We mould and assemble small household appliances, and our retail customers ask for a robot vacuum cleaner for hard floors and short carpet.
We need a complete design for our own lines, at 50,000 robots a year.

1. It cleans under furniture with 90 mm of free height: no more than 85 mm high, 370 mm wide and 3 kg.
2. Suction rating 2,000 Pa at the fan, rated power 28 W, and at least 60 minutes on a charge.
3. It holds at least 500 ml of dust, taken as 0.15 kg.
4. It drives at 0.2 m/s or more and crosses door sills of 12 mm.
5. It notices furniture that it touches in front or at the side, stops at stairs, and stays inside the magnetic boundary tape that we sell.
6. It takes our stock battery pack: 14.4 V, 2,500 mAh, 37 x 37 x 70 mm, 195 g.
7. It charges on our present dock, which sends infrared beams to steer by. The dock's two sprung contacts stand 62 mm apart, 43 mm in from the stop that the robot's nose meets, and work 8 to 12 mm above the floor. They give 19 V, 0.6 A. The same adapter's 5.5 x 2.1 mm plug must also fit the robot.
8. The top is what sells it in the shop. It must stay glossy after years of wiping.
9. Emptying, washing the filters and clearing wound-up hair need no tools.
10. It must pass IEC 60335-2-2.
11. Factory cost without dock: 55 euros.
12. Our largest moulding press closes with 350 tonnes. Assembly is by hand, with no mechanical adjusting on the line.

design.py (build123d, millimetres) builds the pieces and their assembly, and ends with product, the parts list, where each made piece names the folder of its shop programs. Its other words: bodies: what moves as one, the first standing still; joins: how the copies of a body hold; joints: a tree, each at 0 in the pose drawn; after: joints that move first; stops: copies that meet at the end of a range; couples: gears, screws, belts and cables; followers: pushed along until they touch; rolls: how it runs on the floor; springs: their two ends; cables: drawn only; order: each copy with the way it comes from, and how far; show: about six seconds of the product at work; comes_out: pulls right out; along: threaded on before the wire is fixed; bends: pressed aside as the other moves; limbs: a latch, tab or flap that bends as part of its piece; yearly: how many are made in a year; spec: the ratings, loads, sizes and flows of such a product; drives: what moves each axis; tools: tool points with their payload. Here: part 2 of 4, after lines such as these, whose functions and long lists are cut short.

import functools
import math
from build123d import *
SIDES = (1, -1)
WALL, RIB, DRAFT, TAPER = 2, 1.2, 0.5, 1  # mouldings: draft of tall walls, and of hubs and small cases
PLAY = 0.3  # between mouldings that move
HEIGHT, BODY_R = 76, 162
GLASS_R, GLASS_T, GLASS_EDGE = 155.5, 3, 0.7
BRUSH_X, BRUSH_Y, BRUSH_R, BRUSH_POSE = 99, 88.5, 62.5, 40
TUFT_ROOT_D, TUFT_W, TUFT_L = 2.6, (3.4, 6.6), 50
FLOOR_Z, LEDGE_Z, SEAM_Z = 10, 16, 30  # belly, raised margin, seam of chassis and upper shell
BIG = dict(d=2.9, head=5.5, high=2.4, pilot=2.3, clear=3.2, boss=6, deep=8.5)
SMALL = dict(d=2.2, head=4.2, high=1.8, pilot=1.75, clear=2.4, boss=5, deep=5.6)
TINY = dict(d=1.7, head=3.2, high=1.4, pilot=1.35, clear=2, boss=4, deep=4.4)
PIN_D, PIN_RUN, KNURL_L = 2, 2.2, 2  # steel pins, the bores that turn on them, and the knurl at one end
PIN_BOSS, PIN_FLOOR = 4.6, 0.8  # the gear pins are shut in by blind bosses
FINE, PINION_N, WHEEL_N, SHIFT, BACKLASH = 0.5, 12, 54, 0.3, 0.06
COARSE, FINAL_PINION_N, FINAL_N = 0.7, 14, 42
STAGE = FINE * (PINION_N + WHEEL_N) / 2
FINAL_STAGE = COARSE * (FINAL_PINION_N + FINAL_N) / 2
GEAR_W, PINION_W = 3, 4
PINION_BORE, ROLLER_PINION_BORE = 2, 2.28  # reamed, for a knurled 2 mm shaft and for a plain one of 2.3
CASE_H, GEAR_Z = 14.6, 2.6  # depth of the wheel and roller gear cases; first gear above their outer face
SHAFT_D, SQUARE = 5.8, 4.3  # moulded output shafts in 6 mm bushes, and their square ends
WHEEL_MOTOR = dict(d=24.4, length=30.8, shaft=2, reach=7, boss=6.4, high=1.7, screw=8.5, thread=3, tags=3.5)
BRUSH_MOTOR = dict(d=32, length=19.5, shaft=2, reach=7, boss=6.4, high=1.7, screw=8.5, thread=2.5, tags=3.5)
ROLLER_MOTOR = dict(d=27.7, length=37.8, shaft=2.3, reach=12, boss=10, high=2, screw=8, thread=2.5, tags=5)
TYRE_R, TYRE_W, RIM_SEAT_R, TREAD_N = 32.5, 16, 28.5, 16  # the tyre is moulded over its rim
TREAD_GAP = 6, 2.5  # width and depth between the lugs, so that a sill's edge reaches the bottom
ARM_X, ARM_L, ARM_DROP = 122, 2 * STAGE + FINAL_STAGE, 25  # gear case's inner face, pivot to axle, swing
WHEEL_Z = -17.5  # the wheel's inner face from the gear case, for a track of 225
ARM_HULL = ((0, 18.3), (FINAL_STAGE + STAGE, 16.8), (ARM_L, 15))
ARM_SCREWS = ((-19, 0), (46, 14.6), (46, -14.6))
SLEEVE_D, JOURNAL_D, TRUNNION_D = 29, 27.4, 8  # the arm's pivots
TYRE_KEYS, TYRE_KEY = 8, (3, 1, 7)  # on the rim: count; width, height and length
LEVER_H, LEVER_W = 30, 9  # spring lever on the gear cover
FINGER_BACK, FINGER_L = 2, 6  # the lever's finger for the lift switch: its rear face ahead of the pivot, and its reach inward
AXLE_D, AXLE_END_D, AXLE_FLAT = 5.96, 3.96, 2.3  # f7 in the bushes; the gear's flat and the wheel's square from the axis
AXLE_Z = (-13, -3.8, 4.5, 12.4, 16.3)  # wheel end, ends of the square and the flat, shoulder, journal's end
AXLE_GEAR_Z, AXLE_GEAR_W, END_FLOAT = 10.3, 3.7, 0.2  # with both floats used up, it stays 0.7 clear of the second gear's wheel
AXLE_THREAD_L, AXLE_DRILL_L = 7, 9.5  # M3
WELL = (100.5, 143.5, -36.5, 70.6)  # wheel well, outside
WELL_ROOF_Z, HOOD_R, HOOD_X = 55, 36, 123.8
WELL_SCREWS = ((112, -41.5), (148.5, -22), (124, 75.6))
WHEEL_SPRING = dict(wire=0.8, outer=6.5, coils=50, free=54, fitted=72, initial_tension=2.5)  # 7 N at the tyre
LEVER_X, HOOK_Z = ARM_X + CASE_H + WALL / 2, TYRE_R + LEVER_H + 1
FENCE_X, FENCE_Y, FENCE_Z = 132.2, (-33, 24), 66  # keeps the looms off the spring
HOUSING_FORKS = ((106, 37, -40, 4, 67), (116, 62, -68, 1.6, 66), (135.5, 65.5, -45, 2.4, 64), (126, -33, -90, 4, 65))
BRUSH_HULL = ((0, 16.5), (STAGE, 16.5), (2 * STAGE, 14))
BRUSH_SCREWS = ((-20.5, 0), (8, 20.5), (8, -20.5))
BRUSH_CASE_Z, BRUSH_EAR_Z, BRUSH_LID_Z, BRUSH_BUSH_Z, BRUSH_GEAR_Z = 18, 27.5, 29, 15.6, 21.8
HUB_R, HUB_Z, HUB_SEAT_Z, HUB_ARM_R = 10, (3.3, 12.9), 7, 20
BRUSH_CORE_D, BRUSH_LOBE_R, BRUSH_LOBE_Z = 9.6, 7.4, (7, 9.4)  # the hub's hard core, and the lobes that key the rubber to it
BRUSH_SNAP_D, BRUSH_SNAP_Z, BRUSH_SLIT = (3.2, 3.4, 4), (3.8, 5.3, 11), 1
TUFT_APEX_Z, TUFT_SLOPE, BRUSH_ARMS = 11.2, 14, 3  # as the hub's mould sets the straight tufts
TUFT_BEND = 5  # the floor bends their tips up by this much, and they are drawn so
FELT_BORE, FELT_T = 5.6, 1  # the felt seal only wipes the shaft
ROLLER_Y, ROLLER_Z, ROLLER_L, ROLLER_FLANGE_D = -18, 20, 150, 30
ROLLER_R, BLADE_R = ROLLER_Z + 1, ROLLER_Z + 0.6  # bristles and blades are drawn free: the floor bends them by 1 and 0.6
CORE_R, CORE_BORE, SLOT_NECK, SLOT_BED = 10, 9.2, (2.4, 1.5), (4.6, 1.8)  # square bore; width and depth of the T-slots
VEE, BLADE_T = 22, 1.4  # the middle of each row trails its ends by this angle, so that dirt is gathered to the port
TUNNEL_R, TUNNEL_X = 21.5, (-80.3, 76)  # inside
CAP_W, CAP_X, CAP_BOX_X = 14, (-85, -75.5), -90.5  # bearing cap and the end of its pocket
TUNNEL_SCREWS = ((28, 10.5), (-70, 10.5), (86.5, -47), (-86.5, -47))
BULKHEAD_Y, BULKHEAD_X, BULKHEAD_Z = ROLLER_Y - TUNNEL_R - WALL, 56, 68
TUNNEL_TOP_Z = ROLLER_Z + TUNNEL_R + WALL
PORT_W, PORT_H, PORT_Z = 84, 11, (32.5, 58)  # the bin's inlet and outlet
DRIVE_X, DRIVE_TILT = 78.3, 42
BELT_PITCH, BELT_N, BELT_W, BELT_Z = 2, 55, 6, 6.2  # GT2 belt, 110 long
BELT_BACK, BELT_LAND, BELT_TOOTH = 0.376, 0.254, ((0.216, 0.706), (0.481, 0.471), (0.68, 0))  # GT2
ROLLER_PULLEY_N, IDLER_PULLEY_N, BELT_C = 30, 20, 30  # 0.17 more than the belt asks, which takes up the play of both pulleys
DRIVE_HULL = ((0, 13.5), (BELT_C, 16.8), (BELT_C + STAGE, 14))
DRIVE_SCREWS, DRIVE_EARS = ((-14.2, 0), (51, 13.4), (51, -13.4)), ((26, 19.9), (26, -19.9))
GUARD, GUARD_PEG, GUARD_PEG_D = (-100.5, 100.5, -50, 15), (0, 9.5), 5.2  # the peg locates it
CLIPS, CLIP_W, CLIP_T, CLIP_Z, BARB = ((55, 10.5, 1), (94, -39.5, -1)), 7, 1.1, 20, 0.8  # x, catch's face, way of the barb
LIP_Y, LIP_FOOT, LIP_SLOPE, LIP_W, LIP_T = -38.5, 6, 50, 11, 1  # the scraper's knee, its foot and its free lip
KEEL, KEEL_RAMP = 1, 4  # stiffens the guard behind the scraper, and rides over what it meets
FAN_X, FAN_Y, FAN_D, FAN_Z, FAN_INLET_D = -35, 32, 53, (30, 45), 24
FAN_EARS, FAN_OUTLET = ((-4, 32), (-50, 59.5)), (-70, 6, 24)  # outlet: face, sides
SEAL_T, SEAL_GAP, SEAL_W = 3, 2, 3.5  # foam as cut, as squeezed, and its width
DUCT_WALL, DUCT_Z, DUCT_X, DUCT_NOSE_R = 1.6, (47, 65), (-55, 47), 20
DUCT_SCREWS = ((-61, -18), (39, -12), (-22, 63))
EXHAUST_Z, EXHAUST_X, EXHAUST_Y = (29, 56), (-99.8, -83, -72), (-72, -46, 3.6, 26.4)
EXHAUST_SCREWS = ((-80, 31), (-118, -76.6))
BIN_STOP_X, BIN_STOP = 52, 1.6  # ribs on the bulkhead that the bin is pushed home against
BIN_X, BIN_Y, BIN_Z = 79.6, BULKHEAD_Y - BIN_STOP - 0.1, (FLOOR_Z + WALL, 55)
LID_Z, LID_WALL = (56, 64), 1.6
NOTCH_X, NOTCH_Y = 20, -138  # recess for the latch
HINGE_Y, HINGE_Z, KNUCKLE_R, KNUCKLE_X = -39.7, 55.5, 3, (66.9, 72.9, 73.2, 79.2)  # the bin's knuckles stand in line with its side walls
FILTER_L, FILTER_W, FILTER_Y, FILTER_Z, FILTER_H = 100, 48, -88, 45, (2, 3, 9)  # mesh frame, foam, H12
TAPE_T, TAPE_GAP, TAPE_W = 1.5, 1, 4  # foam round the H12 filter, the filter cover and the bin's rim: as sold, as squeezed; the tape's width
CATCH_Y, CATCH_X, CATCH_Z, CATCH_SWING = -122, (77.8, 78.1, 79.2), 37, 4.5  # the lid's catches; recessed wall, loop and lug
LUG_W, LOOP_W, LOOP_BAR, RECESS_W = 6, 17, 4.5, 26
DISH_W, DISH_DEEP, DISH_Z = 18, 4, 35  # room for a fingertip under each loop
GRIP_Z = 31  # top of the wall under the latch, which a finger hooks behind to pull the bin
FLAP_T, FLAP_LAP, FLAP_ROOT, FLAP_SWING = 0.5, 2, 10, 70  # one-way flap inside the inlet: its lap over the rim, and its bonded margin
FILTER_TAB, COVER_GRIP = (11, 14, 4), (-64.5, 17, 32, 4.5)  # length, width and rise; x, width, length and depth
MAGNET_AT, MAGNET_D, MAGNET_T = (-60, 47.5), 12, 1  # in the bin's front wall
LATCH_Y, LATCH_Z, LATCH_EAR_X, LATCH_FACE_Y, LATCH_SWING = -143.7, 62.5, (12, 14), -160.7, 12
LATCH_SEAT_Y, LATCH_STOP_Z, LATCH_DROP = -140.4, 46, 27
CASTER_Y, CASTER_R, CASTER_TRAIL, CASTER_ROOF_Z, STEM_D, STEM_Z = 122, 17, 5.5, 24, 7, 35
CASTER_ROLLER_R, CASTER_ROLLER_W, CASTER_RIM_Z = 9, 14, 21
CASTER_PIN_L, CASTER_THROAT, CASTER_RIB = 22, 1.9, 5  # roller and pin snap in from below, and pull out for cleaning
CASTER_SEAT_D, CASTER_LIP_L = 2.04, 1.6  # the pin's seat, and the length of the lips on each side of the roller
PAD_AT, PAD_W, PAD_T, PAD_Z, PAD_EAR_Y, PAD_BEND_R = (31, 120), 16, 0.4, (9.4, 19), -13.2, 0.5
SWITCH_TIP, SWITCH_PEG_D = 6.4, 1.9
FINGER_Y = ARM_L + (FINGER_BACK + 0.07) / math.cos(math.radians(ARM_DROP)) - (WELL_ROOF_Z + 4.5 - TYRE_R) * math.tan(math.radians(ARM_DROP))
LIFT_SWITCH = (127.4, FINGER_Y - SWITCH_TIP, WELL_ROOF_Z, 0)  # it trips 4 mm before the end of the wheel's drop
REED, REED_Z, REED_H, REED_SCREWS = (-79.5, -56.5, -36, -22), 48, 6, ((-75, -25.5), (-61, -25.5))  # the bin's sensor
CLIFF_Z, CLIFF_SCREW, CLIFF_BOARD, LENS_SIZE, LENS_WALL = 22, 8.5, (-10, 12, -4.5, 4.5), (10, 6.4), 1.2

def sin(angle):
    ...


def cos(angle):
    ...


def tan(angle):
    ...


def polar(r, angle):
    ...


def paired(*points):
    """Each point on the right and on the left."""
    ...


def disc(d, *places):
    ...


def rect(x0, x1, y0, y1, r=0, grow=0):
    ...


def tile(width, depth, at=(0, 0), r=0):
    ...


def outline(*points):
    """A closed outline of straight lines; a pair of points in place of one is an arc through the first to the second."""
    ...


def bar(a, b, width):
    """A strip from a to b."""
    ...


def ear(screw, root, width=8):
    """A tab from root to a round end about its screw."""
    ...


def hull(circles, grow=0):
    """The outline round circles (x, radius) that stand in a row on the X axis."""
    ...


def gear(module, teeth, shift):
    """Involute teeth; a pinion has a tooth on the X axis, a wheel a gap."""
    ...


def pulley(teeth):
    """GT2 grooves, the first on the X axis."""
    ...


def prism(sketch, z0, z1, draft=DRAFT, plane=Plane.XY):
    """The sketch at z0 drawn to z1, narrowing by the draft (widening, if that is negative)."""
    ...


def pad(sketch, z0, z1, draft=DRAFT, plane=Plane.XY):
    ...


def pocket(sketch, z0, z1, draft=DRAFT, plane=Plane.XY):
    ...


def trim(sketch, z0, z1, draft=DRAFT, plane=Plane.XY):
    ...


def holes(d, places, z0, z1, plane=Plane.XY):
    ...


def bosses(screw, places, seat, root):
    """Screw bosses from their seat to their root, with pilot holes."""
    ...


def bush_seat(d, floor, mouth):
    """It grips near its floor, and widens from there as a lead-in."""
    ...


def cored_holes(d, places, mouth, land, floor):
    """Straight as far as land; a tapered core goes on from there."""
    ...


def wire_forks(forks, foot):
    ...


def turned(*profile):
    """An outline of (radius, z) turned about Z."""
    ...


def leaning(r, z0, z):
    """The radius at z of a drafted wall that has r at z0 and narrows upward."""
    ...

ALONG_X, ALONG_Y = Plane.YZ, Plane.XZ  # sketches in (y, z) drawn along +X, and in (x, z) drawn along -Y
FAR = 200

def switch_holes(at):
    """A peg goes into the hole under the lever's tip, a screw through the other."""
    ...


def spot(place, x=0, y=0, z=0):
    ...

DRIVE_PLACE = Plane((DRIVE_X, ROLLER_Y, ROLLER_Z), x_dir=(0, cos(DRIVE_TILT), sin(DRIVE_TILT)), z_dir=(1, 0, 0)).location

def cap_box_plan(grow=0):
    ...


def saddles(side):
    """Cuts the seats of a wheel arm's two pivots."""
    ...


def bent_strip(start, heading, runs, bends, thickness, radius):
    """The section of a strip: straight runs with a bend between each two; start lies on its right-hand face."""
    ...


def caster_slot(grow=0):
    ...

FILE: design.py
def caster_keyhole(throat):
    """The seat of the roller's pin, open downward through a throat."""
    y, z, half = -CASTER_TRAIL, CASTER_ROLLER_R + (CASTER_SEAT_D - PIN_D) / 2, throat / 2
    flank = ((half, z), (half, z - 1.2), (PIN_D / 2 + 0.35, z - 2.3), (PIN_D / 2 + 0.45, 0))
    return disc(CASTER_SEAT_D, (y, z)) + outline(*[(y + u, v) for u, v in flank], *[(y - u, v) for u, v in reversed(flank)])


def make_caster_cup():
    rim, roof, lips = CASTER_RIM_Z, 2 * CASTER_ROLLER_R + 1, caster_slot().bounding_box().max.X + CASTER_LIP_L
    with BuildPart() as hollow:
        add(turned((0, 7.2), (8.8, 7.2), ((13, 9.2), (CASTER_R - 2.3, 13.6)), (CASTER_R - WALL, rim), (0, rim)))
        trim(disc(2 * CASTER_R + 4) - caster_slot(1.6) - tile(FAR, CASTER_RIB, (0, -CASTER_TRAIL)), rim, 7)
    with BuildPart() as cup:
        add(turned((0, 5), (9, 5), ((14.6, 7.6), (CASTER_R - 0.15, 13.5)), (CASTER_R, rim), (0, rim)))
        add(hollow.part, mode=Mode.SUBTRACT)
        pocket(caster_slot(), 4, roof)
        pad(disc(STEM_D + 2.5), rim, CASTER_ROOF_Z, TAPER)
        pad(disc(STEM_D), CASTER_ROOF_Z, STEM_Z + PLAY)
        cored_holes(BIG["pilot"], [(0, 0)], STEM_Z + PLAY, STEM_Z - BIG["deep"], rim)
        pocket(caster_keyhole(CASTER_THROAT), -lips, lips, 0, ALONG_X)
        for side in SIDES:  # beyond the lips the seats are open
            pocket(caster_keyhole(CASTER_SEAT_D), side * lips, side * (CASTER_PIN_L / 2 + PLAY), 0, ALONG_X)
    return cup.part


def make_caster_roller():
    r, half, bore = CASTER_ROLLER_R, CASTER_ROLLER_W / 2, PIN_RUN / 2
    with BuildPart() as roller:
        add(turned((bore, -half), (r - 2.5, -half), ((r, 0), (r - 2.5, half)), (bore, half)))
        for way in SIDES:
            pocket(disc(2 * r - 7.4) - disc(5.6), way * half, way * 1, 1)
    return roller.part


def pad_runs():
    """Straight lengths of a charging pad: front leg, face, rear leg, ear."""
    outer = PAD_BEND_R + PAD_T
    return 3, PAD_W - 2 * outer, PAD_Z[1] - PAD_Z[0] - outer - PAD_BEND_R, -PAD_EAR_Y + 3.2 - PAD_W / 2 - PAD_BEND_R


def make_charging_pad():
    """The middle of its face is the origin."""
    runs = pad_runs()
    with BuildPart() as contact:
        section = bent_strip((PAD_W / 2 - PAD_T, runs[0] + PAD_BEND_R + PAD_T), -90, runs, (-90, -90, 90), PAD_T, PAD_BEND_R)
        pad(section, -PAD_W / 2, PAD_W / 2, 0, ALONG_X)
        holes(SMALL["clear"], [(0, PAD_EAR_Y)], 0, PAD_Z[1])
    return contact.part


def make_cliff_lens():
    with BuildPart() as lens:
        pad(rect(*CLIFF_BOARD, 1), CLIFF_Z, CLIFF_Z + LENS_WALL, 0)
        pad(tile(*LENS_SIZE, r=1.5), CLIFF_Z, LEDGE_Z)
        pocket(tile(LENS_SIZE[0] - 2 * LENS_WALL, LENS_SIZE[1] - 2 * LENS_WALL, r=0.5), CLIFF_Z + LENS_WALL, LEDGE_Z + LENS_WALL)
        holes(SMALL["clear"], [(CLIFF_SCREW, 0)], CLIFF_Z, CLIFF_Z + LENS_WALL)
    return lens.part


def make_cliff_baffle():
    """It stands between a diode and its phototransistor: in each cliff lens, and on the infrared board."""
    return sheet_cut(tile(CLIFF_Z - LEDGE_Z, LENS_SIZE[1] - 2 * LENS_WALL), TAPE_T)


# Gears
def bored_pinion(bore):
    with BuildPart() as pinion:
        pad(gear(FINE, PINION_N, SHIFT), 0, PINION_W, 0)
        holes(bore, [(0, 0)], 0, PINION_W)
    return pinion.part


def make_pinion():
    return bored_pinion(PINION_BORE)


def make_roller_pinion():
    return bored_pinion(ROLLER_PINION_BORE)


def gear_wheel(z, hub_d=8):
    """The 54-tooth wheel, its web thinned from both sides."""
    pad(gear(FINE, WHEEL_N, -SHIFT), z, z + GEAR_W, 0)
    for face, way in ((z, 1), (z + GEAR_W, -1)):
        pocket(disc(FINE * WHEEL_N - 5) - disc(hub_d), face, face + way * 0.6, 0)


def make_cluster_gear():
    with BuildPart() as cluster:
        gear_wheel(0)
        pad(gear(FINE, PINION_N, SHIFT), GEAR_W, GEAR_W + PINION_W, 0)
        holes(PIN_RUN, [(0, 0)], 0, GEAR_W + PINION_W)
    return cluster.part


def make_second_gear():
    with BuildPart() as cluster:
        gear_wheel(0, 12.5)
        pad(gear(COARSE, FINAL_PINION_N, SHIFT), GEAR_W, GEAR_W + 5, 0)
        holes(PIN_RUN, [(0, 0)], 0, GEAR_W + 5)
    return cluster.part


def axle_section(grow=0):
    return disc(AXLE_D + 2 * grow) & rect(-FAR, FAR, -FAR, AXLE_FLAT + grow)


def axle_square(grow=0):
    return tile(2 * (AXLE_FLAT + grow), 2 * (AXLE_FLAT + grow))


def make_axle_gear():
    with BuildPart() as wheel:
        pad(gear(COARSE, FINAL_N, -SHIFT), AXLE_GEAR_Z, AXLE_GEAR_Z + AXLE_GEAR_W, 0)
        pocket(disc(COARSE * FINAL_N - 6), AXLE_GEAR_Z + AXLE_GEAR_W, AXLE_Z[3], 0)
        pad(disc(10), AXLE_Z[3], AXLE_Z[2])
        pocket(axle_section(-0.03), AXLE_Z[2], AXLE_Z[3], 0)
    return wheel.part


def make_axle():
    end, wheel_seat, gear_seat, shoulder, tip = AXLE_Z
    r, small = AXLE_D / 2, AXLE_END_D / 2
    with BuildPart() as axle:
        add(turned((0, end), (r - 0.3, end), (r, end + 0.3), (r, shoulder - 0.3), (r - 0.3, shoulder), (small, shoulder), (small, tip - 0.3), (small - 0.3, tip), (0, tip)))
        pocket(disc(2 * AXLE_D) - axle_square(), end, wheel_seat, 0)
        pocket(rect(-r, r, AXLE_FLAT, r), gear_seat, shoulder, 0)
        holes(3, [(0, 0)], end, end + AXLE_THREAD_L)  # M3
        holes(2.5, [(0, 0)], end, end + AXLE_DRILL_L)
    return axle.part


# Gear cases
def motor_seat(size, x, z0, z1):
    holes(size["boss"] + 0.1, [(x, 0)], z0, z1)
    holes(size["thread"] + 0.3, [(x, way * size["screw"]) for way in SIDES], z0, z1)


def case_plan(circles, screws):
    return hull(circles) + disc(SMALL["boss"], *screws)


def case_tub(circles, screws):
    """The open half of a gear case, with its screw bosses and the motor's seat."""
    pad(case_plan(circles, screws), CASE_H, 0, TAPER)
    pocket(hull(circles, -1.8) - disc(SMALL["boss"], *screws), CASE_H, WALL, TAPER)
    cored_holes(SMALL["pilot"], screws, CASE_H, CASE_H - 2.8, WALL + 1)
    motor_seat(WHEEL_MOTOR, circles[-1][0], 0, WALL)


def case_cover(circles, screws, lip):
    """Its cover, with a lip that enters the case between x = lip[0] and lip[1] and keeps dust out."""
    pad(case_plan(circles, screws), CASE_H, CASE_H + WALL, 0)
    pad((hull(circles, -1.95) - hull(circles, -2.95)) & rect(*lip, -FAR, FAR), CASE_H, CASE_H - 0.5, 0)
    holes(SMALL["clear"], screws, CASE_H, CASE_H + WALL)


def make_gear_case():
    pins, journal = [(FINAL_STAGE, 0), (FINAL_STAGE + STAGE, 0)], WELL[0] + WALL + PLAY - ARM_X
    with BuildPart() as case:
        case_tub(ARM_HULL, ARM_SCREWS)
        pad(disc(SLEEVE_D, (ARM_L, 0)), 0, journal, TAPER)  # sleeve round the motor
        pad(disc(JOURNAL_D, (ARM_L, 0)), journal, journal - 3, TAPER)
        pocket(disc(WHEEL_MOTOR["d"] + 0.2, (ARM_L, 0)), 0, journal - 3, -TAPER)
        pad(disc(14), 0, -3, TAPER)
        pad(disc(14), WALL, AXLE_Z[2] - END_FLOAT, TAPER)
        bush_seat(10, 3, -3)  # bush 6 x 10 x 6
        holes(7, [(0, 0)], 3, AXLE_Z[2])
        pad(disc(PIN_BOSS, pins[0]), WALL, GEAR_Z + GEAR_W + 0.4)
        pad(disc(PIN_BOSS, pins[1]), WALL, GEAR_Z - 0.2, 0)
        pad(disc(PIN_BOSS, *pins), 0, -PIN_FLOOR, TAPER)
        holes(PIN_D, pins, 0, CASE_H)
    return case.part


def make_right_gear_cover():
    pins, outside = [(FINAL_STAGE, 0), (FINAL_STAGE + STAGE, 0)], CASE_H + WALL
    thrust = WELL[1] - WALL - PLAY - ARM_X
    with BuildPart() as cover:
        case_cover(ARM_HULL, ARM_SCREWS, (-15, 42))
        pad(ear((ARM_L, LEVER_H), (ARM_L, 10), LEVER_W), CASE_H, outside, 0)
        pad(outline((ARM_L - LEVER_W, 11), (ARM_L + LEVER_W, 11), (ARM_L + LEVER_W / 2, 18), (ARM_L - LEVER_W / 2, 18)), CASE_H, outside, 0)  # its root
        pad(rect(ARM_L + FINGER_BACK, ARM_L + LEVER_W / 2, ARM_HULL[-1][1] + 1.5, LEVER_H), CASE_H, CASE_H - FINGER_L, TAPER)
        pad(bar((ARM_L, 0), (ARM_L, LEVER_H - 4), WALL), outside, outside + 1.6, 0)  # rib of the spring lever
        holes(2.5, [(ARM_L, LEVER_H)], CASE_H, outside)
        pad(disc(12, (ARM_L, 0)), outside, thrust, 0)
        pad(disc(TRUNNION_D, (ARM_L, 0)), thrust, thrust + 2.8, 0)
        pocket(disc(4.4, (ARM_L, 0)), CASE_H, thrust + 1, TAPER)
        pad(disc(12), CASE_H, AXLE_Z[3] + END_FLOAT, TAPER)
        pad(disc(12), outside, outside + 1.4, 0)
        bush_seat(8, outside, AXLE_Z[3])  # bush 4 x 8 x 4
        pad(disc(PIN_BOSS, pins[0]), CASE_H, CASE_H - 0.2, 0)
        pad(disc(4.8, pins[1]), CASE_H, GEAR_Z + GEAR_W + PINION_W + 0.2, TAPER)
        pad(disc(PIN_BOSS, *pins), outside, outside + PIN_FLOOR, TAPER)
        holes(PIN_D + 0.05, pins, 0, outside - 0.4)
    return cover.part


def make_left_gear_cover():
    with BuildPart() as cover:
        add(make_right_gear_cover())
        mirror(about=Plane.XZ, mode=Mode.REPLACE)
    return cover.part


def wheel_rim():
    """The hub as a solid, with the keys that the tyre is moulded over."""
    width, high, length = TYRE_KEY
    angles = [(k + 0.5) * 360 / TYRE_KEYS for k in range(TYRE_KEYS)]
    with BuildPart(mode=Mode.PRIVATE) as rim:
        pad(disc(2 * RIM_SEAT_R), WHEEL_Z, WHEEL_Z + TYRE_W, TAPER)
        pad(Sketch() + [bar(polar(RIM_SEAT_R - 1.5, angle), polar(RIM_SEAT_R + high, angle), width) for angle in angles], WHEEL_Z, WHEEL_Z + length, TAPER)
    return rim.part


def make_wheel_hub():
    web, outer = AXLE_Z[0] - WALL, WHEEL_Z + TYRE_W
    with BuildPart() as hub:
        add(wheel_rim())
        pocket(disc(2 * RIM_SEAT_R - 4.6), outer, web + WALL, TAPER)
        pocket(disc(2 * RIM_SEAT_R - 4.4), WHEEL_Z, web, TAPER)
        pad(disc(10.4), web + WALL, AXLE_Z[1], TAPER)
        for k in range(6):
            pad(bar(polar(4, 60 * k), polar(RIM_SEAT_R - 1.2, 60 * k), RIB), web + WALL, web + 6)
        holes(11, [polar(18, 60 * k + 30) for k in range(6)], web, web + WALL)
        pocket(axle_square(-0.04), AXLE_Z[0], AXLE_Z[1], -DRAFT)  # the screw draws it tight; at the drive's peak its four flats bear 9 MPa
        pocket(axle_square(0.4), AXLE_Z[1], AXLE_Z[1] - 0.39, 45)
        holes(3.4, [(0, 0)], web, AXLE_Z[0])
    return hub.part


def make_tyre():
    width, depth = TREAD_GAP
    with BuildPart() as tyre:
        with BuildSketch(Plane.XY.offset(WHEEL_Z)):
            Circle(TYRE_R)
            with PolarLocations(TYRE_R, TREAD_N, 180 / TREAD_N):  # the rim's keys lie under lugs
                Rectangle(2 * depth, width, mode=Mode.SUBTRACT)
        extrude(amount=TYRE_W)
        add(wheel_rim(), mode=Mode.SUBTRACT)
    return tyre.part


def hook_window():
    y = ARM_L - LEVER_W / 2 - WHEEL_SPRING["fitted"] - 4
    return rect(LEVER_X - 1.5, LEVER_X + 1.5, y - 2.5, y)


def wheel_hood(inset=0):
    """The wheel housing as a solid, or the room inside it."""
    x0, x1, y0, y1 = WELL
    with BuildPart(mode=Mode.PRIVATE) as hood:
        pad(disc(2 * (HOOD_R - inset), (0, TYRE_R)), x0, x1, 0, ALONG_X)
        trim(rect(x0, HOOD_X, y0, y1, 4 - inset, -inset), TYRE_R, HEIGHT)
        pad(rect(*WELL, 4 - inset, -inset), TYRE_R, WELL_ROOF_Z - inset)
    return hood.part


def make_right_wheel_housing():
    x0, x1, y0, y1 = WELL
    post, slot_end = ARM_L - LEVER_W / 2 - WHEEL_SPRING["fitted"], ARM_L - LEVER_W / 2 / cos(ARM_DROP) - (WELL_ROOF_Z - TYRE_R) * tan(ARM_DROP)
    with BuildPart() as housing:
        add(wheel_hood())
        for x, y in WELL_SCREWS:
            pad(ear((x, y), (min(x, x1 - 1), min(max(y, y0 + 1), y1 - 1)), 7), TYRE_R, TYRE_R + WALL, 0)
        add(wheel_hood(WALL), mode=Mode.SUBTRACT)
        holes(BIG["clear"], WELL_SCREWS, TYRE_R, TYRE_R + WALL)
        saddles(1)
        pad(rect(LEVER_X - 1.5, x1 - 1, -2, 2), WELL_ROOF_Z - WALL, TYRE_R + ARM_HULL[0][1], 0)  # the arm's upper stop
        pocket(rect(LEVER_X - 1.6, LEVER_X + 3.2, slot_end, ARM_L + LEVER_W / 2 + 0.6), WELL_ROOF_Z - WALL, WELL_ROOF_Z, 0)  # its end is the lower stop
        pocket(rect(LEVER_X - FINGER_L - 1.6, LEVER_X, FINGER_Y + 1.4, ARM_L + LEVER_W / 2 + 0.6), WELL_ROOF_Z - WALL, WELL_ROOF_Z, 0)
        # hook for the spring
        pad(rect(LEVER_X - 1.5, LEVER_X + 1.5, post - 4, post), HOOK_Z, WELL_ROOF_Z, -DRAFT)
        pad(rect(LEVER_X - 1.5, LEVER_X + 1.5, post - 6.2, post), HOOK_Z, HOOK_Z + WALL, 0)
        pad(rect(LEVER_X - 0.8, LEVER_X + 0.8, post - 1, post + 4), WELL_ROOF_Z + 3.6, WELL_ROOF_Z, -DRAFT)
        pocket(hook_window(), HOOK_Z, WELL_ROOF_Z - WALL, -DRAFT)
        pad(rect(FENCE_X - RIB / 2, FENCE_X + RIB / 2, *FENCE_Y), FENCE_Z, WELL_ROOF_Z, -DRAFT)
        wire_forks(HOUSING_FORKS, WELL_ROOF_Z)
        # seat of the lift switch
        peg, screw = switch_holes(LIFT_SWITCH)
        pad(disc(SWITCH_PEG_D, peg), WELL_ROOF_Z, WELL_ROOF_Z + 3, 0)
        pad(disc(TINY["boss"], screw), WELL_ROOF_Z - WALL, WELL_ROOF_Z - TINY["deep"], 0)
        holes(TINY["pilot"], [screw], WELL_ROOF_Z, WELL_ROOF_Z - TINY["deep"])
    return housing.part


def make_left_wheel_housing():
    with BuildPart() as housing:
        add(make_right_wheel_housing())
        mirror(about=Plane.YZ, mode=Mode.REPLACE)
    return housing.part


def coil(spring):
    with BuildPart() as tube:
        pad(disc(spring["outer"]) - disc(spring["outer"] - 2 * spring["wire"]), 0, spring["fitted"], 0)
    return tube.part


def make_wheel_spring():
    return coil(WHEEL_SPRING)


# Side brushes
def brush_ears():
    return [ear((x, y), (max(x, 0), 0), 7.4) for x, y in BRUSH_SCREWS]


def make_brush_case():
    floor, wall = BRUSH_CASE_Z + 1.5, 1.5
    with BuildPart() as case:
        pad(hull(BRUSH_HULL), BRUSH_LID_Z, BRUSH_CASE_Z, TAPER)
        for tab in brush_ears():
            pad(tab, BRUSH_EAR_Z, BRUSH_LID_Z, 0)
        pocket(hull(BRUSH_HULL, -wall), BRUSH_LID_Z, floor, TAPER)
        holes(BIG["clear"], BRUSH_SCREWS, BRUSH_EAR_Z, BRUSH_LID_Z)
        pad(disc(13.7), BRUSH_CASE_Z, BRUSH_BUSH_Z - 2, TAPER)
        pad(disc(13.7), floor, BRUSH_BUSH_Z + 5.8, TAPER)
        bush_seat(10, BRUSH_BUSH_Z, BRUSH_LID_Z)  # bush 6 x 10 x 6
        pocket(disc(9.96), BRUSH_BUSH_Z, BRUSH_BUSH_Z - FELT_T, TAPER)  # dust seal
        holes(7, [(0, 0)], 0, BRUSH_BUSH_Z)
        pad(disc(4.8, (STAGE, 0)), floor, BRUSH_GEAR_Z - 0.6, 0)
        holes(PIN_D, [(STAGE, 0)], BRUSH_LID_Z, BRUSH_LID_Z + WALL - 12)
    return case.part


def make_brush_lid():
    top = BRUSH_LID_Z + WALL
    with BuildPart() as lid:
        pad(hull(BRUSH_HULL) + brush_ears(), BRUSH_LID_Z, top, 0)
        pad(hull(BRUSH_HULL, -1.65) - hull(BRUSH_HULL, -2.65), BRUSH_LID_Z, BRUSH_LID_Z - 0.4, 0)  # lip
        holes(BIG["clear"], BRUSH_SCREWS, BRUSH_LID_Z, top)
        motor_seat(BRUSH_MOTOR, 2 * STAGE, BRUSH_LID_Z, top)
        pad(disc(PIN_BOSS), BRUSH_LID_Z, BRUSH_GEAR_Z + GEAR_W + 0.2)
        pad(disc(PIN_BOSS, (STAGE, 0)), BRUSH_LID_Z, BRUSH_LID_Z - 0.4, 0)
        pad(disc(PIN_BOSS), top, top + PIN_FLOOR, TAPER)
        holes(PIN_D, [(0, 0)], BRUSH_GEAR_Z, top)
        holes(PIN_D + 0.05, [(STAGE, 0)], BRUSH_GEAR_Z, top)
    return lid.part


def square(grow=0):
    return tile(SQUARE + grow, SQUARE + grow)


def drive_square():
    return square() & disc(SHAFT_D - 0.2)


def make_brush_gear():
    with BuildPart() as wheel:
        gear_wheel(BRUSH_GEAR_Z, 9)
        pad(disc(SHAFT_D), BRUSH_GEAR_Z, HUB_Z[1])
        pad(drive_square(), HUB_Z[1], HUB_SEAT_Z)
        (stem, hole, bead), (tip, edge, root) = BRUSH_SNAP_D, BRUSH_SNAP_Z
        wide = bead / 2 + 0.1  # before it is trimmed
        with BuildPart(mode=Mode.PRIVATE) as prongs:
            add(turned((0, tip), (wide - 0.8, tip), (wide, tip + 1), (wide, edge + hole / 2 - wide), (stem / 2, edge + (hole - stem) / 2),
                       (stem / 2, HUB_SEAT_Z + 1), (0, HUB_SEAT_Z + 1)))  # the bead's back slopes at 45 degrees, so that a pull frees it
            trim(disc(stem, *paired(((bead - stem) / 2, 0))), *HUB_Z, 0)  # each half is as round as the stem, and passes the hole when its prong bends
        add(prongs.part)
        pocket(tile(BRUSH_SLIT, 2 * SHAFT_D), HUB_Z[0], root)
        cored_holes(PIN_RUN, [(0, 0)], BRUSH_GEAR_Z + GEAR_W, BRUSH_GEAR_Z - 3.2, HUB_Z[1] + 2)
    return wheel.part


def make_dust_seal():
    return sheet_cut(disc(9.9) - disc(FELT_BORE), FELT_T)


TUFT_START = (BRUSH_R - TUFT_BEND * sin(TUFT_SLOPE)) / cos(TUFT_SLOPE) - TUFT_L  # along the arm
TUFT_PLACES = [Pos(0, 0, TUFT_APEX_Z) * Rot(0, 0, k * 360 / BRUSH_ARMS) * Rot(0, 90 + TUFT_SLOPE, 0) * Pos(0, 0, TUFT_START) for k in range(BRUSH_ARMS)]


def brush_core_body():
    (low, high), (z0, z1) = HUB_Z, BRUSH_LOBE_Z
    with BuildPart(mode=Mode.PRIVATE) as body:
        pad(disc(BRUSH_CORE_D), z0, high, TAPER)
        pad(disc(BRUSH_CORE_D), z0, low, TAPER)
        for k in range(BRUSH_ARMS):
            pad(ear(polar(BRUSH_LOBE_R - 2, (k + 0.5) * 360 / BRUSH_ARMS), (0, 0), 4), z0, z1, TAPER)
    return body.part


def make_brush_core():
    """It takes the drive's torque, and snaps onto the shaft's split end."""
    low, high = HUB_Z
    with BuildPart() as core:
        add(brush_core_body())
        pocket(square(0.05), high, HUB_SEAT_Z)
        pocket(square(0.85), high, high - 0.39, 45)
        holes(BRUSH_SNAP_D[1], [(0, 0)], low, HUB_SEAT_Z)
        pocket(disc(BRUSH_SNAP_D[2] + 1.2), low, BRUSH_SNAP_Z[1], TAPER)
    return core.part


def make_brush_hub():
    low, high = HUB_Z
    with BuildPart() as hub:
        add(turned((0, low), (HUB_R - 3, low), (HUB_R, TUFT_APEX_Z - HUB_R * tan(TUFT_SLOPE)), (HUB_R - 1.5, high), (0, high)))
        for place in TUFT_PLACES:
            pad(disc(5.8), 6.5 - TUFT_START, HUB_ARM_R - TUFT_START, 2, Plane(place))
            holes(TUFT_ROOT_D, [(0, 0)], 0, HUB_ARM_R, Plane(place))
        add(brush_core_body(), mode=Mode.SUBTRACT)
    return hub.part


def make_tuft(bend=TUFT_BEND):
    """A bundle of bristles along Z, round at its root and fanned out flat; it is bought straight."""
    neck, strands = HUB_ARM_R - TUFT_START + 4, 5

    def section(width, thick):
        step = width / strands
        upper = [((thick / 2 + step * 0.2, width / 2 - (k + 0.5) * step), (thick / 2, width / 2 - (k + 1) * step)) for k in range(strands)]
        lower = [tuple((-x, -y) for x, y in arc) for arc in upper]
        return outline((thick / 2, width / 2), *upper, (-thick / 2, -width / 2), *lower).face()

    with BuildPart() as tuft:
        pad(disc(TUFT_ROOT_D), 0, neck + 0.5, 0)
        loft([section(TUFT_W[0] + (TUFT_W[1] - TUFT_W[0]) * u, 1.6 - 0.2 * u).moved(Pos(-bend * u * u * (3 - u) / 2, 0, neck + (TUFT_L - neck) * u)) for u in (0, 0.25, 0.5, 0.75, 1)])
    return tuft.part


# Roller: its pieces lie along X, about the roller's axis
CORE_HALF = ROLLER_L / 2 - WALL
ROW_HALF = CORE_HALF - 0.2  # blades and bristle rows are slid in, and shut in by the ends


def t_root(grow=0, top=CORE_R + 1):
    """The section of a T-slot, or of the root that lies in it; it opens toward +Y."""
    (neck, lip), (wide, deep) = SLOT_NECK, SLOT_BED
    return rect(CORE_R - lip - deep, CORE_R - lip, -wide / 2, wide / 2, 0.5 + grow, grow) + rect(CORE_R - lip - 1, top, -neck / 2 - grow, neck / 2 + grow)


def row_tip(x, r, turn=0):
    """The tip (y, z) of a row that points to +Y; the roller turns about -X, so +Z trails."""
    return polar(r, VEE * (1 - abs(x) / ROW_HALF) + turn)


def core_section():
    return disc(2 * CORE_R) - tile(CORE_BORE, CORE_BORE, r=1.5) - [Rot(0, 0, 90 * k) * t_root() for k in range(4)]


def make_roller_core():
    with BuildPart() as core:
        pad(core_section(), -CORE_HALF, CORE_HALF, 0, ALONG_X)
    return core.part


BLADE_FOOT, BLADE_STATIONS = CORE_R + 0.4, [k * ROW_HALF / 4 for k in range(-4, 5)]


def make_roller_blade():
    foot, tip = SLOT_NECK[0] / 2 - 0.1, math.degrees(BLADE_T / 2 / BLADE_R)
    sections = [outline((BLADE_FOOT, -foot), row_tip(x, BLADE_R, -tip), row_tip(x, BLADE_R, tip), (BLADE_FOOT, foot)).face().moved(ALONG_X.offset(x).location) for x in BLADE_STATIONS]
    with BuildPart() as blade:
        pad(t_root(-0.1, BLADE_FOOT), -ROW_HALF, ROW_HALF, 0, ALONG_X)
        loft(sections, ruled=True)
    return blade.part


def make_bristle_row():
    tufts, foot, root_r, flare = 22, CORE_R + 1, 1.1, 4
    with BuildPart() as row:
        pad(t_root(-0.1) + rect(CORE_R + 0.1, CORE_R + 1.7, -1.8, 1.8), -ROW_HALF, ROW_HALF, 0, ALONG_X)
        for k in range(tufts):
            x = (2 * (k + 0.5) / tufts - 1) * ROW_HALF
            y, z = row_tip(x, ROLLER_R)
            reach, lean = math.hypot(y - foot, z), math.atan2(z, y - foot) - math.atan2(z, y)
            length = reach - (root_r + reach * tan(flare)) * math.tan(lean)  # the row is trimmed round
            pad(disc(2 * root_r), 0, length, -flare, Plane((x, foot, 0), z_dir=(0, y - foot, z)))
    return row.part


def make_roller_end():
    """Z points into the core; the outer face is z = 0."""
    with BuildPart() as end:
        pad(disc(ROLLER_FLANGE_D), 0, WALL, 0)
        pad(tile(CORE_BORE - 0.06, CORE_BORE - 0.06, r=1.6), WALL, 12)
        pocket(square(0.15), 0, 5.5)  # drive socket; the pulley's square bears in it after 3 degrees of play
        pocket(square(1), 0, 0.4, 45)
        holes(3, [(0, 0)], 0, 12)  # the idle end takes a knurled 3 mm pin
    return end.part


def make_bearing_cap():
    """Z points away from the roller."""
    length = CAP_X[1] - CAP_X[0]
    with BuildPart() as cap:
        pad(tile(CAP_W, CAP_W, r=2), 0, length)
        holes(5.96, [(0, 0)], 0, 4)  # bush 3 x 6 x 4
        holes(3.6, [(0, 0)], 0, length - 1.5)
        pocket(tile(CAP_W - 3.2, CAP_W - 3.2, r=1) - disc(6.8), length, 5.4)
    return cap.part


def port(z, grow=0):
    return tile(PORT_W + 2 * grow, PORT_H + 2 * grow, (0, z), 2 + grow)


def tunnel(grow=0):
    """Round at the front, square at the back where the dirt leaves."""
    r = TUNNEL_R + grow
    with BuildPart() as body:
        section = outline((ROLLER_Y + r, ROLLER_Z), ((ROLLER_Y + r * cos(45), ROLLER_Z + r * sin(45)), (ROLLER_Y, ROLLER_Z + r)), (-FAR, ROLLER_Z + r), (-FAR, ROLLER_Z))
        pad(section, -FAR, FAR, 0, ALONG_X)
        trim(rect(*TUNNEL_X, ROLLER_Y - TUNNEL_R, FAR, grow=grow), ROLLER_Z, HEIGHT)
        pad(cap_box_plan(grow), ROLLER_Z, ROLLER_Z + CAP_W / 2 + 0.1 + grow * 0.8)
    return body.part

DRIVE_EAR_SPOTS = [spot(DRIVE_PLACE, *screw)[1:] for screw in DRIVE_EARS]


def make_roller_housing():
    with BuildPart() as housing:
        add(tunnel(WALL))
        pad(rect(-BULKHEAD_X, BULKHEAD_X, BULKHEAD_Y, BULKHEAD_Y + WALL + 0.6), ROLLER_Z, BULKHEAD_Z)
        for x, y in TUNNEL_SCREWS[:2]:
            pad(ear((x, y), (x, ROLLER_Y), 7), ROLLER_Z, ROLLER_Z + WALL, 0)
        for x, y in TUNNEL_SCREWS[2:]:
            pad(ear((x, y), (x, BULKHEAD_Y + 1), 7) + rect(0, x + math.copysign(3.5, x), BULKHEAD_Y + 0.4, BULKHEAD_Y + 5.5), ROLLER_Z, ROLLER_Z + WALL, 0)
        for y, z in DRIVE_EAR_SPOTS:  # pads for the drive case
            pad(rect(DRIVE_X - 5.6, DRIVE_X + 1, ROLLER_Y if y > 0 else y - 3.2, y + 3.2), ROLLER_Z, z + 3)
        pocket(rect(DRIVE_X, DRIVE_X + 2, BULKHEAD_Y + 6, FAR), ROLLER_Z, HEIGHT, 0)
        for side in SIDES:
            pad(rect(side * (BIN_STOP_X - 1), side * (BIN_STOP_X + 1), BULKHEAD_Y - BIN_STOP, BULKHEAD_Y + 1), ROLLER_Z, BIN_Z[1] - 1)
        bosses(BIG, DUCT_SCREWS[:2], DUCT_Z[1], ROLLER_Z + 10)
        bosses(SMALL, REED_SCREWS, REED_Z, TUNNEL_TOP_Z - 1)
        add(tunnel(), mode=Mode.SUBTRACT)
        holes(BIG["clear"], TUNNEL_SCREWS, ROLLER_Z, ROLLER_Z + WALL)
        holes(14.4, [(ROLLER_Y, ROLLER_Z)], TUNNEL_X[1] - 1, DRIVE_X, ALONG_X)
        holes(SMALL["pilot"], DRIVE_EAR_SPOTS, DRIVE_X, DRIVE_X - 6, ALONG_X)
        for z in PORT_Z:
            pocket(port(z), -BULKHEAD_Y + 1, -BULKHEAD_Y - 3.5, 0, ALONG_Y)
    return housing.part


def make_drive_case():
    with BuildPart() as case:
        for x, y in DRIVE_EARS:
            pad(ear((x, y), (x, math.copysign(15.5, y)), 6), 0, WALL, 0)
        pad(case_plan(DRIVE_HULL, DRIVE_SCREWS), 0, CASE_H, TAPER)
        pocket(hull(DRIVE_HULL, -2) - disc(SMALL["boss"], *DRIVE_SCREWS), WALL, CASE_H, -TAPER)
        cored_holes(SMALL["pilot"], DRIVE_SCREWS, CASE_H, CASE_H - 2.8, WALL + 1)
        holes(SMALL["clear"], DRIVE_EARS, 0, WALL)
        motor_seat(ROLLER_MOTOR, BELT_C + STAGE, 0, WALL)
        pad(disc(14), 0, -3, TAPER)  # centres the case in the roller housing
        pad(disc(14), WALL, 3.9, TAPER)
        bush_seat(10, -2, 4)  # bush 6 x 10 x 6
        holes(7, [(0, 0)], -3, 0)
        pad(disc(PIN_BOSS, (BELT_C, 0)), WALL, GEAR_Z - 0.2, 0)
        holes(PIN_D, [(BELT_C, 0)], 0, GEAR_Z)
    return case.part


PULLEY_TOP = BELT_Z + BELT_W + 1.4


def make_drive_cover():
    with BuildPart() as cover:
        case_cover(DRIVE_HULL, DRIVE_SCREWS, (-9, 46))
        pad(disc(5, (0, 0), (BELT_C, 0)), CASE_H, PULLEY_TOP + 0.2, 0)
        pad(disc(PIN_BOSS, (0, 0), (BELT_C, 0)), CASE_H + WALL, CASE_H + WALL + PIN_FLOOR, TAPER)
        holes(PIN_D, [(0, 0)], PULLEY_TOP, CASE_H + WALL)
        holes(PIN_D + 0.05, [(BELT_C, 0)], PULLEY_TOP, CASE_H + WALL - 0.4)
    return cover.part


BELT_R = [n * BELT_PITCH / (2 * math.pi) for n in (ROLLER_PULLEY_N, IDLER_PULLEY_N)]
BELT_LEAN = math.asin((BELT_R[0] - BELT_R[1]) / BELT_C)
BELT_RUN = BELT_C * math.cos(BELT_LEAN)
BELT_STEP = (2 * BELT_RUN + math.pi * sum(BELT_R) + 2 * BELT_LEAN * (BELT_R[0] - BELT_R[1])) / BELT_N


def belt_point(s, h):
    """The point s along the belt, clockwise from the top of the roller's pulley, and h outside its pitch line."""
    (r1, r2), a = BELT_R, BELT_LEAN
    wrap = r2 * (math.pi - 2 * a)
    if s < BELT_RUN:
        return (r1 + h) * math.sin(a) + s * math.cos(a), (r1 + h) * math.cos(a) - s * math.sin(a)
    if s < BELT_RUN + wrap:
        t = math.pi / 2 - a - (s - BELT_RUN) / r2
        return BELT_C + (r2 + h) * math.cos(t), (r2 + h) * math.sin(t)
    s -= BELT_RUN + wrap
    if s < BELT_RUN:
        return BELT_C + (r2 + h) * math.sin(a) - s * math.cos(a), -(r2 + h) * math.cos(a) - s * math.sin(a)
    t = a - math.pi / 2 - (s - BELT_RUN) / r1
    return (r1 + h) * math.cos(t), (r1 + h) * math.sin(t)


def groove_angle(tooth, centre):
    """Where that tooth of the belt lies on the pulley at x = centre."""
    x, y = belt_point((tooth + 0.5) * BELT_STEP, 0)
    return math.degrees(math.atan2(y, x - centre))


def make_belt():
    half = [(u, -BELT_LAND - depth) for u, depth in BELT_TOOTH]
    teeth = [belt_point((k + 0.5) * BELT_STEP + u, h) for k in range(BELT_N) for u, h in [(-u, h) for u, h in half[::-1]] + half]
    with BuildPart() as belt:
        pad(hull(((0, BELT_R[0]), (BELT_C, BELT_R[1])), BELT_BACK) - outline(*teeth), 0, BELT_W, 0)
    return belt.part


def make_idler_gear():
    with BuildPart() as idler:
        gear_wheel(GEAR_Z, 15)
        pad(Rot(0, 0, groove_angle(19, BELT_C)) * pulley(IDLER_PULLEY_N), GEAR_Z + GEAR_W, PULLEY_TOP - 0.4, 0)
        pad(disc(5), PULLEY_TOP - 0.4, PULLEY_TOP, 0)
        holes(PIN_RUN, [(0, 0)], GEAR_Z, PULLEY_TOP)
    return idler.part


def make_roller_pulley():
    nose = ROLLER_L / 2 - DRIVE_X
    with BuildPart() as wheel:
        pad(Rot(0, 0, groove_angle(46, 0)) * pulley(ROLLER_PULLEY_N), BELT_Z - 0.4, PULLEY_TOP - 1.1, 0)
        pad(disc(21), PULLEY_TOP - 1.1, PULLEY_TOP, 0)  # flange
        pocket(disc(13.4) - disc(6.4), PULLEY_TOP, BELT_Z + 1.6, 1)
        pad(disc(9), BELT_Z - 0.4, 4.2, 0)
        pad(disc(SHAFT_D), 4.2, nose + 0.2)
        pad(drive_square(), nose + 0.2, nose - 4.1)
        pad(disc(SQUARE - 0.2), nose - 4.1, nose - 4.5, 45)
        cored_holes(PIN_RUN, [(0, 0)], PULLEY_TOP, 4.2, nose - 2)
    return wheel.part


def scraper_seat():
    """The scraper's foot lies in it, between guard and chassis."""
    return prism(rect(-ROLLER_L / 2 - 0.6, ROLLER_L / 2 + 0.6, LIP_Y - LIP_FOOT - 0.2, LIP_Y), FLOOR_Z, FLOOR_Z - LIP_T, 0)


def clip_windows():
    """Under each barb, as wide as they are in the guard's underside."""
    back = (CLIP_Z - 0.1 - FLOOR_Z + WALL) * tan(TAPER)
    return [rect(x - CLIP_W / 2 - 0.3, x + CLIP_W / 2 + 0.3, y - way * back, y + way * (BARB + 0.7)) for x, y, way in paired(*CLIPS)]


def make_guard():
    foot, half = FLOOR_Z - WALL, ROLLER_L / 2 + 0.6
    with BuildPart() as guard:
        pad(rect(*GUARD, 5), foot, FLOOR_Z, 0)
        chamfer(guard.edges().group_by(Axis.Z)[0], 1.2)
        pocket(rect(-half, half, LIP_Y, ROLLER_Y + 19.5), foot, FLOOR_Z, 0)
        pocket(rect(DRIVE_X - 0.3, FAR, ROLLER_Y - 14.5, ROLLER_Y + 16), foot, FLOOR_Z, 0)  # round the drive case
        rear = GUARD[2] + 1.5
        pad(outline((rear, foot), (rear + 2, foot - KEEL), (LIP_Y - KEEL_RAMP, foot - KEEL), (LIP_Y, foot)), -half, half, 0, ALONG_X)
        add(scraper_seat(), mode=Mode.SUBTRACT)
        # saddle under the bearing cap, and the post that keeps it from sliding out
        pad(tile(3.6, CAP_W - 0.6, (CAP_X[0] + 2.2, ROLLER_Y)), FLOOR_Z, ROLLER_Z - CAP_W / 2, 0)
        pad(tile(2, CAP_W - 0.6, (CAP_X[0] - 1.2, ROLLER_Y)), FLOOR_Z, ROLLER_Z + 3)
        pad(tile(4, 2, (CAP_X[0] - 3.2, ROLLER_Y)), FLOOR_Z, ROLLER_Z)
        pad(tile(3, CAP_W - 0.6, (CAP_X[0], ROLLER_Y)), FLOOR_Z, ROLLER_Z - CAP_W / 2, 0)
        for x, y, way in paired(*CLIPS):
            hook = [((FLOOR_Z - CLIP_Z + 0.1) * tan(TAPER), FLOOR_Z), (0, CLIP_Z - 0.1), (BARB, CLIP_Z + BARB - 0.1), (BARB, CLIP_Z + 1.1), (-0.2, CLIP_Z + 2.8),
                    (-CLIP_T, CLIP_Z + 2.8), (-CLIP_T - 0.2, FLOOR_Z)]  # the barb's back slopes at 45 degrees, so that a pull frees it
            with BuildPart(mode=Mode.PRIVATE) as clip:
                pad(outline(*[(y + way * u, z) for u, z in hook]), x - CLIP_W, x + CLIP_W, 0, ALONG_X)
                trim(tile(CLIP_W, 10, (x, y)), FLOOR_Z, SEAM_Z)
            add(clip.part)
        holes(GUARD_PEG_D + PLAY, [GUARD_PEG], foot, FLOOR_Z)
        for window in clip_windows():
            pocket(window, foot, FLOOR_Z, TAPER)
    return guard.part


def scraper_section():
    return bent_strip((LIP_Y - LIP_FOOT, FLOOR_Z - LIP_T), 0, (LIP_FOOT, LIP_W), (-LIP_SLOPE,), LIP_T, LIP_T)


def make_scraper():
    """All that hangs under the guard is rubber, and folds back over carpet, cords and sills."""
    with BuildPart() as lip:
        pad(scraper_section(), -ROLLER_L / 2, ROLLER_L / 2, 0, ALONG_X)
    return lip.part


# Air ducts
DUCT_Y = BULKHEAD_Y + WALL + 0.3 + SEAL_GAP  # the suction duct's rear face


def duct_plan(grow=0):
    """From the bin's outlet to a round nose over the fan."""
    r, corner = DUCT_NOSE_R + grow, (DUCT_X[1] + grow, DUCT_Y + 8 + grow * 0.45)
    reach, way = math.dist(corner, (FAN_X, FAN_Y)), math.degrees(math.atan2(corner[1] - FAN_Y, corner[0] - FAN_X))
    nose = lambda angle: (FAN_X + r * cos(angle), FAN_Y + r * sin(angle))
    return outline((DUCT_X[0] - grow, DUCT_Y - grow), (DUCT_X[1] + grow, DUCT_Y - grow), corner, nose(way + math.degrees(math.acos(r / reach))), (nose(120), nose(180)))


def duct_mouth():
    return prism(rect(-PORT_W / 2, PORT_W / 2, DUCT_Y - 10, DUCT_Y + 5), DUCT_Z[1], PORT_Z[1] - PORT_H / 2)


def make_suction_duct():
    with BuildPart() as duct:
        pad(duct_plan(), DUCT_Z[1], DUCT_Z[0])
        pocket(duct_plan(-DUCT_WALL), DUCT_Z[1], DUCT_Z[0] + DUCT_WALL)
        add(duct_mouth(), mode=Mode.SUBTRACT)
        holes(FAN_INLET_D + 2, [(FAN_X, FAN_Y)], *DUCT_Z)
    return duct.part


def make_suction_cover():
    z = DUCT_Z[1]
    with BuildPart() as cover:
        pad(duct_plan() + [ear(screw, root) for screw, root in zip(DUCT_SCREWS, ((-50, -18), (28, -24), (FAN_X, FAN_Y)))], z, z + WALL, 0)
        pad(duct_plan(-DUCT_WALL - 0.1) - duct_plan(-DUCT_WALL - 1.3), z, z - 1.5, 0)  # locates it for welding
        holes(BIG["clear"], DUCT_SCREWS, z, z + WALL)
    return cover.part


def exhaust_plan(grow=0, open_end=0):
    """From the fan, back between wheel and bin, and out to the vent."""
    (x0, x1, x2), (y0, y1, y2, y3), g = EXHAUST_X, EXHAUST_Y, grow
    path = outline((x2 + g, y2 - g), (x2 + g, y3 + g), (x0 + 8 - g * 0.4, y3 + g), (x0 - g, y3 - 8 + g * 0.4), (x0 - g, y1 + g), (-FAR, y1 + g), (-FAR, y0 - g),
                   (x1 - 12 + g * 0.4, y0 - g), (x1 + g, y0 + 12 - g * 0.4), (x1 + g, y2 - g))
    return path & disc(2 * (BODY_R - WALL - 0.5 + open_end))


FAN_PORT = (FAN_OUTLET[1] + 1.5, FAN_OUTLET[2] - 1.5, FAN_Z[0] + 2, FAN_Z[1] - 1.5)  # y and z of the fan's outlet


def make_exhaust_duct():
    z0, z1 = EXHAUST_Z
    with BuildPart() as duct:
        pad(exhaust_plan(), z0, z1)
        for (x, y), way in zip(EXHAUST_SCREWS, (-1, 1)):
            pad(ear((x, y), (x, y + way * 5.5), 7), z0, z0 + WALL, 0)
        pocket(exhaust_plan(-DUCT_WALL - 0.2, 5), z0 + DUCT_WALL, z1, -DRAFT)
        holes(BIG["clear"], EXHAUST_SCREWS, z0, z0 + WALL)
        pocket(rect(*FAN_PORT, 1), EXHAUST_X[2] - 3, EXHAUST_X[2] + 1, 0, ALONG_X)
    return duct.part


def make_exhaust_cover():
    z = EXHAUST_Z[1]
    with BuildPart() as cover:
        pad(exhaust_plan(-0.2, -0.3), z, z + DUCT_WALL, 0)
        pad((exhaust_plan(-DUCT_WALL - 0.1) - exhaust_plan(-DUCT_WALL - 1.3, 5)) & disc(2 * GLASS_R), z, z - 1.5, 0)  # locates it for welding
    return cover.part


def sheet_cut(sketch, thickness):
    with BuildPart() as piece:
        pad(sketch, 0, thickness, 0)
    return piece.part


def make_port_seal():
    return sheet_cut(port(0, SEAL_W) - port(0), SEAL_T)


def make_inlet_seal():
    return sheet_cut(disc(FAN_INLET_D + 2 + 2 * 5) - disc(FAN_INLET_D + 2), SEAL_T)


def make_outlet_seal():
    return sheet_cut(rect(*FAN_PORT, 1 + SEAL_W, SEAL_W) - rect(*FAN_PORT, 1), SEAL_T)


def make_fan_mount():
    return sheet_cut(disc(9.5) - disc(BIG["clear"]), 1)


def make_battery_pad():
    return sheet_cut(tile(50, 22, r=2), 1.5)


# Dust bin
def bin_plan(grow=0):
    return (rect(-BIN_X, BIN_X, -FAR, BIN_Y, 3 + grow if grow > -3 else 0, grow) & disc(2 * (BODY_R + grow))) - rect(-NOTCH_X, NOTCH_X, -FAR, NOTCH_Y, 0, -grow)


def bin_rim(grow=0):
    """The bin's plan with a recess in each side for the lid's catch."""
    recesses = [rect(side * CATCH_X[0], side * FAR, CATCH_Y - RECESS_W / 2, CATCH_Y + RECESS_W / 2, 0, -grow) for side in SIDES]
    return bin_plan(grow) - recesses


def filter_plan(grow=0):
    return tile(FILTER_L + 2 * grow, FILTER_W + 2 * grow, (0, FILTER_Y), max(3 + grow, 1))


def latch_stop_y():
    """Where the inside of the latch's face arrives, at the foot of the ears."""
    return LATCH_Y + (LATCH_FACE_Y + WALL - LATCH_Y) / cos(LATCH_SWING) + (LATCH_Z - LATCH_STOP_Z) * tan(LATCH_SWING)


def bin_bevel(inset=0):
    foot, rim = BIN_Z
    return turned((0, foot + inset), (BODY_R - 12 - inset * 0.3, foot + inset), (BODY_R + 3, foot + 8.5 + inset * 1.15), (BODY_R + 3, rim), (0, rim))


def grip_plan(grow=0):
    r = leaning(BODY_R, GRIP_Z, BIN_Z[1]) - 0.2
    return (disc(2 * (r + grow)) - disc(2 * (r - WALL - grow))) & rect(-NOTCH_X - 1, NOTCH_X + 1, -FAR, NOTCH_Y)


def bin_tub(inset=0):
    """The bin as a solid, its foot bevelled at the rear, or the room inside it."""
    foot, rim = BIN_Z
    with BuildPart(mode=Mode.PRIVATE) as tub:
        pad(bin_rim(-inset), rim, foot + inset)
        add(bin_bevel(inset), mode=Mode.INTERSECT)
        for side in SIDES:
            pocket(rect(side * (CATCH_X[0] - DISH_DEEP), side * FAR, CATCH_Y - DISH_W / 2, CATCH_Y + DISH_W / 2, 2 + inset, inset), DISH_Z + inset, 0, -DRAFT)
    return tub.part


def make_bin():
    rim = BIN_Z[1]
    with BuildPart() as grip:
        pad(grip_plan(), GRIP_Z, BIN_Z[0])
        add(bin_bevel(), mode=Mode.INTERSECT)
    with BuildPart() as body:
        add([bin_tub(), grip.part])
        for side in SIDES:
            # lug for the lid's catch
            wall, loop, lug = CATCH_X
            with BuildPart(mode=Mode.PRIVATE) as wedge:
                pad(outline(*[(side * x, z) for x, z in ((wall - 1, rim), (wall, rim), (lug, CATCH_Z + 3), (lug, CATCH_Z), (wall - 1, CATCH_Z))]), 0, FAR, 0, ALONG_Y)
                trim(tile(2 * FAR, LUG_W, (0, CATCH_Y)), rim, CATCH_Z)
            add(wedge.part)
            # knuckles of the lid's hinge
            x0, x1 = side * KNUCKLE_X[2], side * KNUCKLE_X[3]
            with BuildPart(mode=Mode.PRIVATE) as knuckle:
                pad(disc(2 * KNUCKLE_R, (HINGE_Y, HINGE_Z)) + outline((BIN_Y - 3, rim), (BIN_Y - 3, rim - 11.5), (HINGE_Y + 2, HINGE_Z - 2), (HINGE_Y, rim)), x0, x1, 0, ALONG_X)
            add(knuckle.part)
            # ears of the latch
            x0, x1 = side * LATCH_EAR_X[0], side * LATCH_EAR_X[1]
            pad(rect(x0, x1, latch_stop_y() - 0.08, NOTCH_Y + 1), rim, LATCH_STOP_Z)
            pad(rect(x0, x1, LATCH_Y - 4, NOTCH_Y - 0.5), rim, LATCH_Z + 3)
        pad(rect(-LATCH_EAR_X[0] - 1, LATCH_EAR_X[0] + 1, LATCH_SEAT_Y, NOTCH_Y + 1), rim, rim - 3, 0)
        pad(rect(-LATCH_EAR_X[0] - 1, LATCH_EAR_X[0] + 1, LATCH_SEAT_Y, NOTCH_Y - 0.5), rim, LATCH_Z - 1)
        pad(disc(3.6, (0, rim)), -LATCH_SEAT_Y - 1, -LATCH_SEAT_Y + 3, 0, ALONG_Y)  # seat of the spring
        add(bin_tub(WALL), mode=Mode.SUBTRACT)
        holes(PIN_D, [(HINGE_Y, HINGE_Z), (LATCH_Y, LATCH_Z)], -FAR, FAR, ALONG_X)
        pocket(port(PORT_Z[0]), -BIN_Y - 1, -BIN_Y + WALL + 1, 0, ALONG_Y)
        holes(MAGNET_D + 0.1, [MAGNET_AT], -BIN_Y - 1, -BIN_Y + MAGNET_T + 0.1, ALONG_Y)
    return body.part


def make_inlet_flap():
    """The air lifts it off the inlet; when the fan stops it falls back and keeps the dirt in. It bends about the X axis."""
    return sheet_cut(rect(-PORT_W / 2 - FLAP_LAP, PORT_W / 2 + FLAP_LAP, -FLAP_L, FLAP_ROOT, 2), FLAP_T)


FLAP_L = PORT_H + 2 * FLAP_LAP
FLAP_PLACE = Pos(0, BIN_Y - WALL, BIN_Z[1]) * Rot(-DRAFT, 0, 0) * Pos(0, 0, PORT_Z[0] + FLAP_L / 2 - BIN_Z[1]) * Rot(90, 0, 0)


def lid_mouth():
    return prism(rect(-PORT_W / 2, PORT_W / 2, BIN_Y - 4, BIN_Y + 10), LID_Z[1], LID_Z[0] + LID_WALL)


def loop_window():
    return rect(CATCH_Y - LOOP_W / 2 + LOOP_BAR, CATCH_Y + LOOP_W / 2 - LOOP_BAR, CATCH_Z, LID_Z[0])


def make_bin_lid():
    z0, z1 = LID_Z
    with BuildPart() as lid:
        pad(bin_plan(), z0, z1)
        pocket(bin_plan(-LID_WALL - 0.1), z0 + LID_WALL, z1, -DRAFT)
        add(lid_mouth(), mode=Mode.SUBTRACT)
        pad(filter_plan(LID_WALL + TAPE_GAP), z0, FILTER_Z - LID_WALL)
        pocket(filter_plan(TAPE_GAP + 0.05), z0 + LID_WALL, FILTER_Z)
        pocket(filter_plan(-3), FILTER_Z, FILTER_Z - LID_WALL, 0)
        for side in SIDES:
            knuckle = disc(2 * KNUCKLE_R, (HINGE_Y, HINGE_Z)) + outline((BIN_Y - 1, z0), (HINGE_Y, z0), (HINGE_Y + 2, HINGE_Z + 2), (BIN_Y - 1, z1 - 0.5))
            pad(knuckle, side * KNUCKLE_X[0], side * KNUCKLE_X[1], 0, ALONG_X)
            # a loop that springs over the bin's lug
            pad(rect(side * CATCH_X[1], side * BIN_X, CATCH_Y - LOOP_W / 2, CATCH_Y + LOOP_W / 2), z0, CATCH_Z - LOOP_BAR)
            pocket(loop_window(), side * CATCH_X[1], side * FAR, 0, ALONG_X)
        holes(PIN_RUN, [(HINGE_Y, HINGE_Z)], -FAR, FAR, ALONG_X)
    return lid.part


def cover_band(inside, outside):
    """A band that follows the lid's wall, so far inside it, but for the mouth."""
    wall = -LID_WALL - 0.1
    return bin_plan(wall - outside) - bin_plan(wall - inside) - rect(-PORT_W / 2, PORT_W / 2, BIN_Y - 10, BIN_Y)


def make_filter_cover():
    z = LID_Z[1]
    with BuildPart() as cover:
        pad(bin_plan(-0.1), z, z + WALL, 0)
        for x in (-FILTER_L / 2 + 6, 0, FILTER_L / 2 - 6):  # ribs that keep the filters down
            pad(tile(LID_WALL, FILTER_W - 2, (x, FILTER_Y)), z, FILTER_Z + sum(FILTER_H))
        pad(cover_band(TAPE_GAP + RIB + 0.1, TAPE_GAP), z, z - TAPE_W - 0.5)  # lip for the seal
        # two finger wells, with a web between them to lift it by
        x, width, length, depth = COVER_GRIP
        wells = tile(width, length, (x, FILTER_Y), 5) - tile(2 * width, WALL, (x, FILTER_Y))
        pad(tile(width + 2 * LID_WALL, length + 2 * LID_WALL, (x, FILTER_Y), 5 + LID_WALL), z, z + WALL - depth - LID_WALL)
        pocket(wells, z + WALL, z + WALL - depth)
    return cover.part


def make_cover_seal():
    return sheet_cut(cover_band(TAPE_GAP, TAPE_GAP - TAPE_T), TAPE_W)


def make_filter_seal():
    return sheet_cut(filter_plan(TAPE_T) - filter_plan(), TAPE_W)
